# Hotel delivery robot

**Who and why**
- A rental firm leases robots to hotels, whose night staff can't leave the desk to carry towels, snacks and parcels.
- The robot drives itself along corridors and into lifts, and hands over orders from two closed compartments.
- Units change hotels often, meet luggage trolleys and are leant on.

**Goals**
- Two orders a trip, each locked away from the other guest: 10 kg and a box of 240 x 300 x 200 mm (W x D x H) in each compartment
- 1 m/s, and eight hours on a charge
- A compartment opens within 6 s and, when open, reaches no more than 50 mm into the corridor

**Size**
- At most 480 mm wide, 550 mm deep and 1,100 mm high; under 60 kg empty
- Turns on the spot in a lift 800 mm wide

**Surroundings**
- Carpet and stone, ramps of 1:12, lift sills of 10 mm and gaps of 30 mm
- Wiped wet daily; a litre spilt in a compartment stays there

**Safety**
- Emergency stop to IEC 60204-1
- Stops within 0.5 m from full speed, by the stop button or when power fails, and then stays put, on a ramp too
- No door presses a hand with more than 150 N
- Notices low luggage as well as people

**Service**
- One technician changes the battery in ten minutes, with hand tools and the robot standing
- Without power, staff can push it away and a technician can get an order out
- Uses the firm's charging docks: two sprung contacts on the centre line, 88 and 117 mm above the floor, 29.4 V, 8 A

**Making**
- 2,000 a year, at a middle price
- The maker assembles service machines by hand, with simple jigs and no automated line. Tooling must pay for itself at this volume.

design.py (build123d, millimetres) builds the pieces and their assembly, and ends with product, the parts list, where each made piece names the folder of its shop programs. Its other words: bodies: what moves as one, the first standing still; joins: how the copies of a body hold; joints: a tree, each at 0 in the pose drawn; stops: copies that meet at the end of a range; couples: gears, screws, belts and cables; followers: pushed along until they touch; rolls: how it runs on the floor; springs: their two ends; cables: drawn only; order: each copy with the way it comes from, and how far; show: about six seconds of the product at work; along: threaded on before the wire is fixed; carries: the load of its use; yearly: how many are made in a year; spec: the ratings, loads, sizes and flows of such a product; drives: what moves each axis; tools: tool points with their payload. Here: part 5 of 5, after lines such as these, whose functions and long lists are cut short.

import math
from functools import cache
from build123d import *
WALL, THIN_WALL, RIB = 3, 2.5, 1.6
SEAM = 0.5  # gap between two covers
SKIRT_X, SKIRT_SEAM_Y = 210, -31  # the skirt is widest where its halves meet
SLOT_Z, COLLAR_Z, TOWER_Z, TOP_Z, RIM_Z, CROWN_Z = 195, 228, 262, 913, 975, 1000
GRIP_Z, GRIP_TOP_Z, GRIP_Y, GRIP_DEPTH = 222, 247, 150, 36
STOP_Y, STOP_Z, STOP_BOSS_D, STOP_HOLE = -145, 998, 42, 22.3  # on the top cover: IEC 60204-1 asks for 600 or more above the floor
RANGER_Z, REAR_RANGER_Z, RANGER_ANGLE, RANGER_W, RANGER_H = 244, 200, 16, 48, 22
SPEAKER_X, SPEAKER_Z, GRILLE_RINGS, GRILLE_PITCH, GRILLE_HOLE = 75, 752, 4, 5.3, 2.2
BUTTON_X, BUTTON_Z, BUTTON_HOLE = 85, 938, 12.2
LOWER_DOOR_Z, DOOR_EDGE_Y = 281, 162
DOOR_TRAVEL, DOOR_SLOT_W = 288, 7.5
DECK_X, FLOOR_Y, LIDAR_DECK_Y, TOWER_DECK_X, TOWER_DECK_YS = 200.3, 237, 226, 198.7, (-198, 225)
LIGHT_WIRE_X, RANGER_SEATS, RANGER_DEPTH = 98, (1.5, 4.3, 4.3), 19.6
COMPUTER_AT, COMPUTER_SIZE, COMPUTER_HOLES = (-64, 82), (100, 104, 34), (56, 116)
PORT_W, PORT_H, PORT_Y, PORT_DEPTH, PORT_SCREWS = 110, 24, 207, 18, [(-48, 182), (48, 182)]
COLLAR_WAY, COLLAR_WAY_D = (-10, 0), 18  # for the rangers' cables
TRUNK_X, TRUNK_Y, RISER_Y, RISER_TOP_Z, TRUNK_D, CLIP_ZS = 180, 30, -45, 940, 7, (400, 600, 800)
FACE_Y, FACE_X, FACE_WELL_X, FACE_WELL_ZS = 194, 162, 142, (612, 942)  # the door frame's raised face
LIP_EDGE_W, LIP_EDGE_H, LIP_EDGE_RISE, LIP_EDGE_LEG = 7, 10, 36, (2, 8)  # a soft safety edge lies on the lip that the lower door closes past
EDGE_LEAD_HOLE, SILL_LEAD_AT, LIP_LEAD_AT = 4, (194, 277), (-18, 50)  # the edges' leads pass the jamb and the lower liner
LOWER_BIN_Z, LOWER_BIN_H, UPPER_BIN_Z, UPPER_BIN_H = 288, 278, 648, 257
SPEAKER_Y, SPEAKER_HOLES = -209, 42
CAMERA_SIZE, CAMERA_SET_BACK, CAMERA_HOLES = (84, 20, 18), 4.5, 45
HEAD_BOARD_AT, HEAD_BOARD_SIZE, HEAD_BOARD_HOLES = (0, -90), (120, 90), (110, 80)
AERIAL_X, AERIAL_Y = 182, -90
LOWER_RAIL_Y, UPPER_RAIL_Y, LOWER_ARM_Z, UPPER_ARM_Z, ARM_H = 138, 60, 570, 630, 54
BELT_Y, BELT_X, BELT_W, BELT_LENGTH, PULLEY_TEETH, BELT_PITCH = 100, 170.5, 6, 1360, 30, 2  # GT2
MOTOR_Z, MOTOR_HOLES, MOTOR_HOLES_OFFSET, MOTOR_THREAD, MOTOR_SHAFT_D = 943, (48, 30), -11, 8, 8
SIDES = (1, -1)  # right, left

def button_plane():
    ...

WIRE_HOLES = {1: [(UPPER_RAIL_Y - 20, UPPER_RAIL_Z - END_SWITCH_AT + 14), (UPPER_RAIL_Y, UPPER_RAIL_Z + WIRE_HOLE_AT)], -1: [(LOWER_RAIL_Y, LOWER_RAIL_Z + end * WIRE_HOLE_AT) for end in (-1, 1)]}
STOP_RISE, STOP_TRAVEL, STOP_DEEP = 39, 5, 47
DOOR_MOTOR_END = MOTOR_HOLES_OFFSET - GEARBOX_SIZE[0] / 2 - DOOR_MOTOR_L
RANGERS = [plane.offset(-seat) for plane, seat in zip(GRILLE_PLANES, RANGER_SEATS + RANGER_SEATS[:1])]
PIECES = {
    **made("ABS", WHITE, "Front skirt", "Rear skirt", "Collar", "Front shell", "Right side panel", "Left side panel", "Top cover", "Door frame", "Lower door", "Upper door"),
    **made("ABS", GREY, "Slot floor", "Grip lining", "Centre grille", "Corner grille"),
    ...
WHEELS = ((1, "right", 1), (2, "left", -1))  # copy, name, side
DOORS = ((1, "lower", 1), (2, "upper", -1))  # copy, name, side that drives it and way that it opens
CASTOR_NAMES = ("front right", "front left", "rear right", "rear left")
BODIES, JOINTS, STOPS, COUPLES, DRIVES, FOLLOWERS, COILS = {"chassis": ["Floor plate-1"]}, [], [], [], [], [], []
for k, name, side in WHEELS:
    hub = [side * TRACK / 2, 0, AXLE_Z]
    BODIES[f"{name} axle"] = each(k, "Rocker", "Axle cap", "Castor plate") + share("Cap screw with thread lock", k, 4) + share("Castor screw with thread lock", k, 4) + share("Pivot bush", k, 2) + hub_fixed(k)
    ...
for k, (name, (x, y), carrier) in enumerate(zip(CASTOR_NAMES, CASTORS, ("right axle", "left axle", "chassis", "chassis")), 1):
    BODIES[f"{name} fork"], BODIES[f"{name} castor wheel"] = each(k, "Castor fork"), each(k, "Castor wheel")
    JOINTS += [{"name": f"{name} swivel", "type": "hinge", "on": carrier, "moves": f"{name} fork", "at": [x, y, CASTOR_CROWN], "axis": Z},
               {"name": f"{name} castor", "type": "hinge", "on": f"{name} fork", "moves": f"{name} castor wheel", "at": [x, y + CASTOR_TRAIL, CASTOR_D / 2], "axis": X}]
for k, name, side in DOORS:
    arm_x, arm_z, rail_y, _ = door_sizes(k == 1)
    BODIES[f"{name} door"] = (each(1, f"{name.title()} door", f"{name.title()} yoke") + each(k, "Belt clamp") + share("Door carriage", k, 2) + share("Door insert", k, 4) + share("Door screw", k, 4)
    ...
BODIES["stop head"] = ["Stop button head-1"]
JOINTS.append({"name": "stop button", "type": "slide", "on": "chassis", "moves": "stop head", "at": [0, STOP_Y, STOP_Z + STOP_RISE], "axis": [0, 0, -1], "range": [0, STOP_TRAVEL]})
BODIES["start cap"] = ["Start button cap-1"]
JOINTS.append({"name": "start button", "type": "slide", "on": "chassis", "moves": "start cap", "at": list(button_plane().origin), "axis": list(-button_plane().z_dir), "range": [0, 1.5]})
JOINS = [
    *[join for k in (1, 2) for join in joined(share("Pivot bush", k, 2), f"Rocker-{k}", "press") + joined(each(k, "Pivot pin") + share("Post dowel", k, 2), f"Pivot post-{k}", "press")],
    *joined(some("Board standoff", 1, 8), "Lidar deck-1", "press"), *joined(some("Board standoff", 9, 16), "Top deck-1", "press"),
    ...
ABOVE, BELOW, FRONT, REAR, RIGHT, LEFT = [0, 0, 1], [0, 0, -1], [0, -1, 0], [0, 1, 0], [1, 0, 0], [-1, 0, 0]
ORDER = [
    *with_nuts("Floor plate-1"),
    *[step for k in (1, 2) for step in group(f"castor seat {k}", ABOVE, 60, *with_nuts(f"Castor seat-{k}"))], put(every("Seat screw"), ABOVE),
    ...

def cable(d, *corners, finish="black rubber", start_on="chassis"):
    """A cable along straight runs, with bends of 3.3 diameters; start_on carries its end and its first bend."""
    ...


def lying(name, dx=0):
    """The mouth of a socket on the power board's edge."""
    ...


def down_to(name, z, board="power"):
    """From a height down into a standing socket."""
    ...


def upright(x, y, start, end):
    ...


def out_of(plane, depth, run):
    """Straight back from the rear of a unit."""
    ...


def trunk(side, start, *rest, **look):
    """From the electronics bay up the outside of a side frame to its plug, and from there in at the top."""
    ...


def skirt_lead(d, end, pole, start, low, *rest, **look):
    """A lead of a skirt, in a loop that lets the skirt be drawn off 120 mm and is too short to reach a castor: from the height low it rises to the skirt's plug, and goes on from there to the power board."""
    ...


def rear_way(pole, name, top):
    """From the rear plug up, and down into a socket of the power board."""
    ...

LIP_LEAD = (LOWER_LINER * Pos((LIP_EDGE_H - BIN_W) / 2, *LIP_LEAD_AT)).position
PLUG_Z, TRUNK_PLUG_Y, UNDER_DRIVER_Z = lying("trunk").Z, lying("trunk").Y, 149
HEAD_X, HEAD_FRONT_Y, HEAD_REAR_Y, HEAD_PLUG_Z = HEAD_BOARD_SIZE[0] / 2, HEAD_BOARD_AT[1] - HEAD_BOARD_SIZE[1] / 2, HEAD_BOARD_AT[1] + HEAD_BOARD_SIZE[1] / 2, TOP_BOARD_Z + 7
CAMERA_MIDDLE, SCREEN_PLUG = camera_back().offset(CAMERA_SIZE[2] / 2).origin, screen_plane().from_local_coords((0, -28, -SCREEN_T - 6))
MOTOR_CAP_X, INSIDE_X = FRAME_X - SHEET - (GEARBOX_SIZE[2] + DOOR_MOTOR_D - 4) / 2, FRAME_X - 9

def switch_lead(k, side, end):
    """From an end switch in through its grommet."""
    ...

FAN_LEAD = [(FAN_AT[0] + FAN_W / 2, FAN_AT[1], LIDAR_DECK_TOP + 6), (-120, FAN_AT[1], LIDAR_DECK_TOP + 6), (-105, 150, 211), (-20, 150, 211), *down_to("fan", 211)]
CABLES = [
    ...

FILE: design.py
    *[cable(3, *out_of(plane, RANGER_DEPTH, 12), (COLLAR_WAY[0] + 60 * side, -150, 241), *upright(COLLAR_WAY[0] + 4 * side, COLLAR_WAY[1], 241, z), *down_to(f"{name} ranger", z))
      for plane, name, side, z in zip(RANGERS, ("centre", "right", "left"), (0, 1, -1), (217, 220, 214))],
    *skirt_lead(3, 1, -11, [(-6, LIDAR_DECK_Y, REAR_RANGER_Z), (-28, LIDAR_DECK_Y, REAR_RANGER_Z), *upright(-42, LIDAR_DECK_Y + 7, REAR_RANGER_Z, 118)], 118, *rear_way(-11, "rear ranger", 212)),
    *[cable(1.4, *[Vector(p) + (0, dy, 0) for p in FAN_LEAD], finish=colour) for dy, colour in ((-1.25, "red rubber"), (1.25, "black rubber"))],
    cable(3, (COMPUTER_AT[0] + COMPUTER_SIZE[0] / 2, down_to("computer", 0)[0][1], 212), *down_to("computer", 212)),
    cable(4, (COMPUTER_AT[0], COMPUTER_AT[1] + COMPUTER_SIZE[1] / 2, 205), (COMPUTER_AT[0], 160, 205), (-30, 163, GRIP_Z + PORT_H / 2), (-30, PORT_Y - PORT_DEPTH, GRIP_Z + PORT_H / 2)),
    *trunk(1, lying("trunk"), (110, RISER_Y, RISER_TOP_Z), (50, -15, 957), *down_to("trunk", 957, "door")),
    *trunk(-1, (COMPUTER_AT[0] - COMPUTER_SIZE[0] / 2, TRUNK_PLUG_Y, PLUG_Z), (-125, RISER_Y, RISER_TOP_Z), (-90, HEAD_BOARD_AT[1], HEAD_PLUG_Z), (-HEAD_X, HEAD_BOARD_AT[1], HEAD_PLUG_Z), finish="blue rubber"),
    cable(4, (-20, HEAD_REAR_Y, HEAD_PLUG_Z), (-20, -30, HEAD_PLUG_Z), (-20, -10, 946), *down_to("screen computer", 946, "door")),
    *[cable(4, *[(side * x, BELT_Y + DOOR_MOTOR_END + 6, MOTOR_Z) for x in (MOTOR_CAP_X, 115)], (side * 115, 55, 946), *down_to(f"{name} motor", 946, "door")) for _, name, side in DOORS],
    cable(2, *[(SILL_LEAD_AT[0], y, SILL_LEAD_AT[1]) for y in (DOOR_EDGE_Y + SEAM, 70)], *[(x, WIRE_HOLES[1][0][0] - 2.5, WIRE_HOLES[1][0][1]) for x in (190, INSIDE_X)],
          *upright(INSIDE_X, LOWER_RAIL_Y + 9, 412, 950), (60, 138, 950), *down_to("sill edge", 950, "door")),
    cable(2, (LIP_LEAD.X, FACE_Y - LIP_EDGE_W, LIP_LEAD.Z), LIP_LEAD, (-INSIDE_X - 0.5, LIP_LEAD.Y, LIP_LEAD.Z), *upright(-INSIDE_X, LOWER_RAIL_Y + 9, LIP_LEAD.Z, 950), (-60, 138, 950), *down_to("lip edge", 950, "door")),
    cable(2.5, *switch_lead(0, -1, -1), (-INSIDE_X, LOWER_RAIL_Y + 5, 940), (-60, 132, 940), *down_to("lower shut", 940, "door")),
    cable(2.5, *switch_lead(1, -1, 1), (-60, 126, 945), *down_to("lower open", 945, "door")),
    cable(2.5, *switch_lead(2, 1, -1), *upright(INSIDE_X, LOWER_RAIL_Y + 5, 400, 940), (60, 132, 940), *down_to("upper open", 940, "door")),
    cable(2.5, *switch_lead(3, 1, 1), *upright(INSIDE_X, LOWER_RAIL_Y, 780, 945), (60, 126, 945), *down_to("upper shut", 945, "door")),
    *[cable(2.5, (side * SPEAKER_X, SPEAKER_Y + 20, SPEAKER_Z + 19), (side * SPEAKER_X, SPEAKER_Y + 20, HEAD_PLUG_Z), (side * 40, -150, HEAD_PLUG_Z), (side * 40, HEAD_FRONT_Y, HEAD_PLUG_Z)) for side in SIDES],
    cable(4, CAMERA_MIDDLE + (CAMERA_SIZE[0] / 2, 0, 0), CAMERA_MIDDLE + (60, 0, 0), (60, -178, 936), (20, -160, HEAD_PLUG_Z), (20, HEAD_FRONT_Y, HEAD_PLUG_Z)),
    # The leads of screen, both buttons and aerials lie in loops, so that screen and top cover lift 200 mm and are plugged in with a hand under them.
    cable(3, (0, HEAD_REAR_Y, HEAD_PLUG_Z), *upright(0, -30, HEAD_PLUG_Z, 960), (0, -115, 960), (-30, -115, 960), (-30, -20, 960), (0, SCREEN_PLUG.Y, 960), SCREEN_PLUG),
    cable(2.5, *out_of(button_plane(), 23, 25), (120, -170, 920), (120, -50, 920), (BUTTON_X, -50, 920), (BUTTON_X, -105, HEAD_PLUG_Z), (HEAD_X, -105, HEAD_PLUG_Z)),
    cable(4, (9.85, STOP_Y, STOP_Z - 33), (95, STOP_Y, STOP_Z - 33), (95, -72, STOP_Z - 33), (28, -72, STOP_Z - 33), *down_to("stop", 950, "door"), finish="yellow rubber"),
    *[cable(1.4, (side * (AERIAL_X - 7), AERIAL_Y, RIM_Z - WALL - 1), (side * 150, AERIAL_Y, RIM_Z - 7), (side * 140, -185, 950), (side * 105, -185, 940), (side * 105, -72, HEAD_PLUG_Z), (side * HEAD_X, -72, HEAD_PLUG_Z))
      for side in SIDES],
]

PAYLOAD_KG = 10  # in each compartment
CARGO = [(f"{name} liner-1", [0, 10, z - 2]) for name, z in (("Lower", LOWER_BIN_Z), ("Upper", UPPER_BIN_Z))]

product = {
    "name": "Hotel delivery robot",
    "yearly": 2000,
    "pieces": PIECES,
    "bodies": BODIES,
    "joins": JOINS,
    "joints": JOINTS,
    "stops": STOPS,
    "couples": COUPLES,
    "followers": FOLLOWERS,
    "springs": COILS,
    "drives": DRIVES,
    "rolls": {"along": FRONT, "wheels": [[f"{name} wheel", f"Tyre-{k}"] for k, name, _ in WHEELS] + [[f"{name} castor", f"Castor wheel-{k}"] for k, name in enumerate(CASTOR_NAMES, 1)]},
    "tools": [{"on": liner, "at": middle, "payload_kg": PAYLOAD_KG} for liner, middle in CARGO],
    "carries": [{"on": [liner], "newtons": 10 * PAYLOAD_KG} for liner, _ in CARGO],
    "cables": CABLES,
    "order": ORDER,
    "show": [{"light": True, "seconds": 0.3}, {"move": {"roll": 600}, "seconds": 1.5}, {"move": {"lower door": DOOR_TRAVEL}, "seconds": 1}, {"move": {"lower door": 0}, "seconds": 0.8},
             {"move": {"upper door": DOOR_TRAVEL}, "seconds": 1}, {"move": {"upper door": 0}, "seconds": 0.8}, {"move": {"roll": 0}, "seconds": 1.2}],
    "spec": {"size": [2 * SKIRT_X, 490, STOP_Z + STOP_RISE], "grams": 48000, "volts": 25.2, "watts": 60, "run_hours": 8},
}
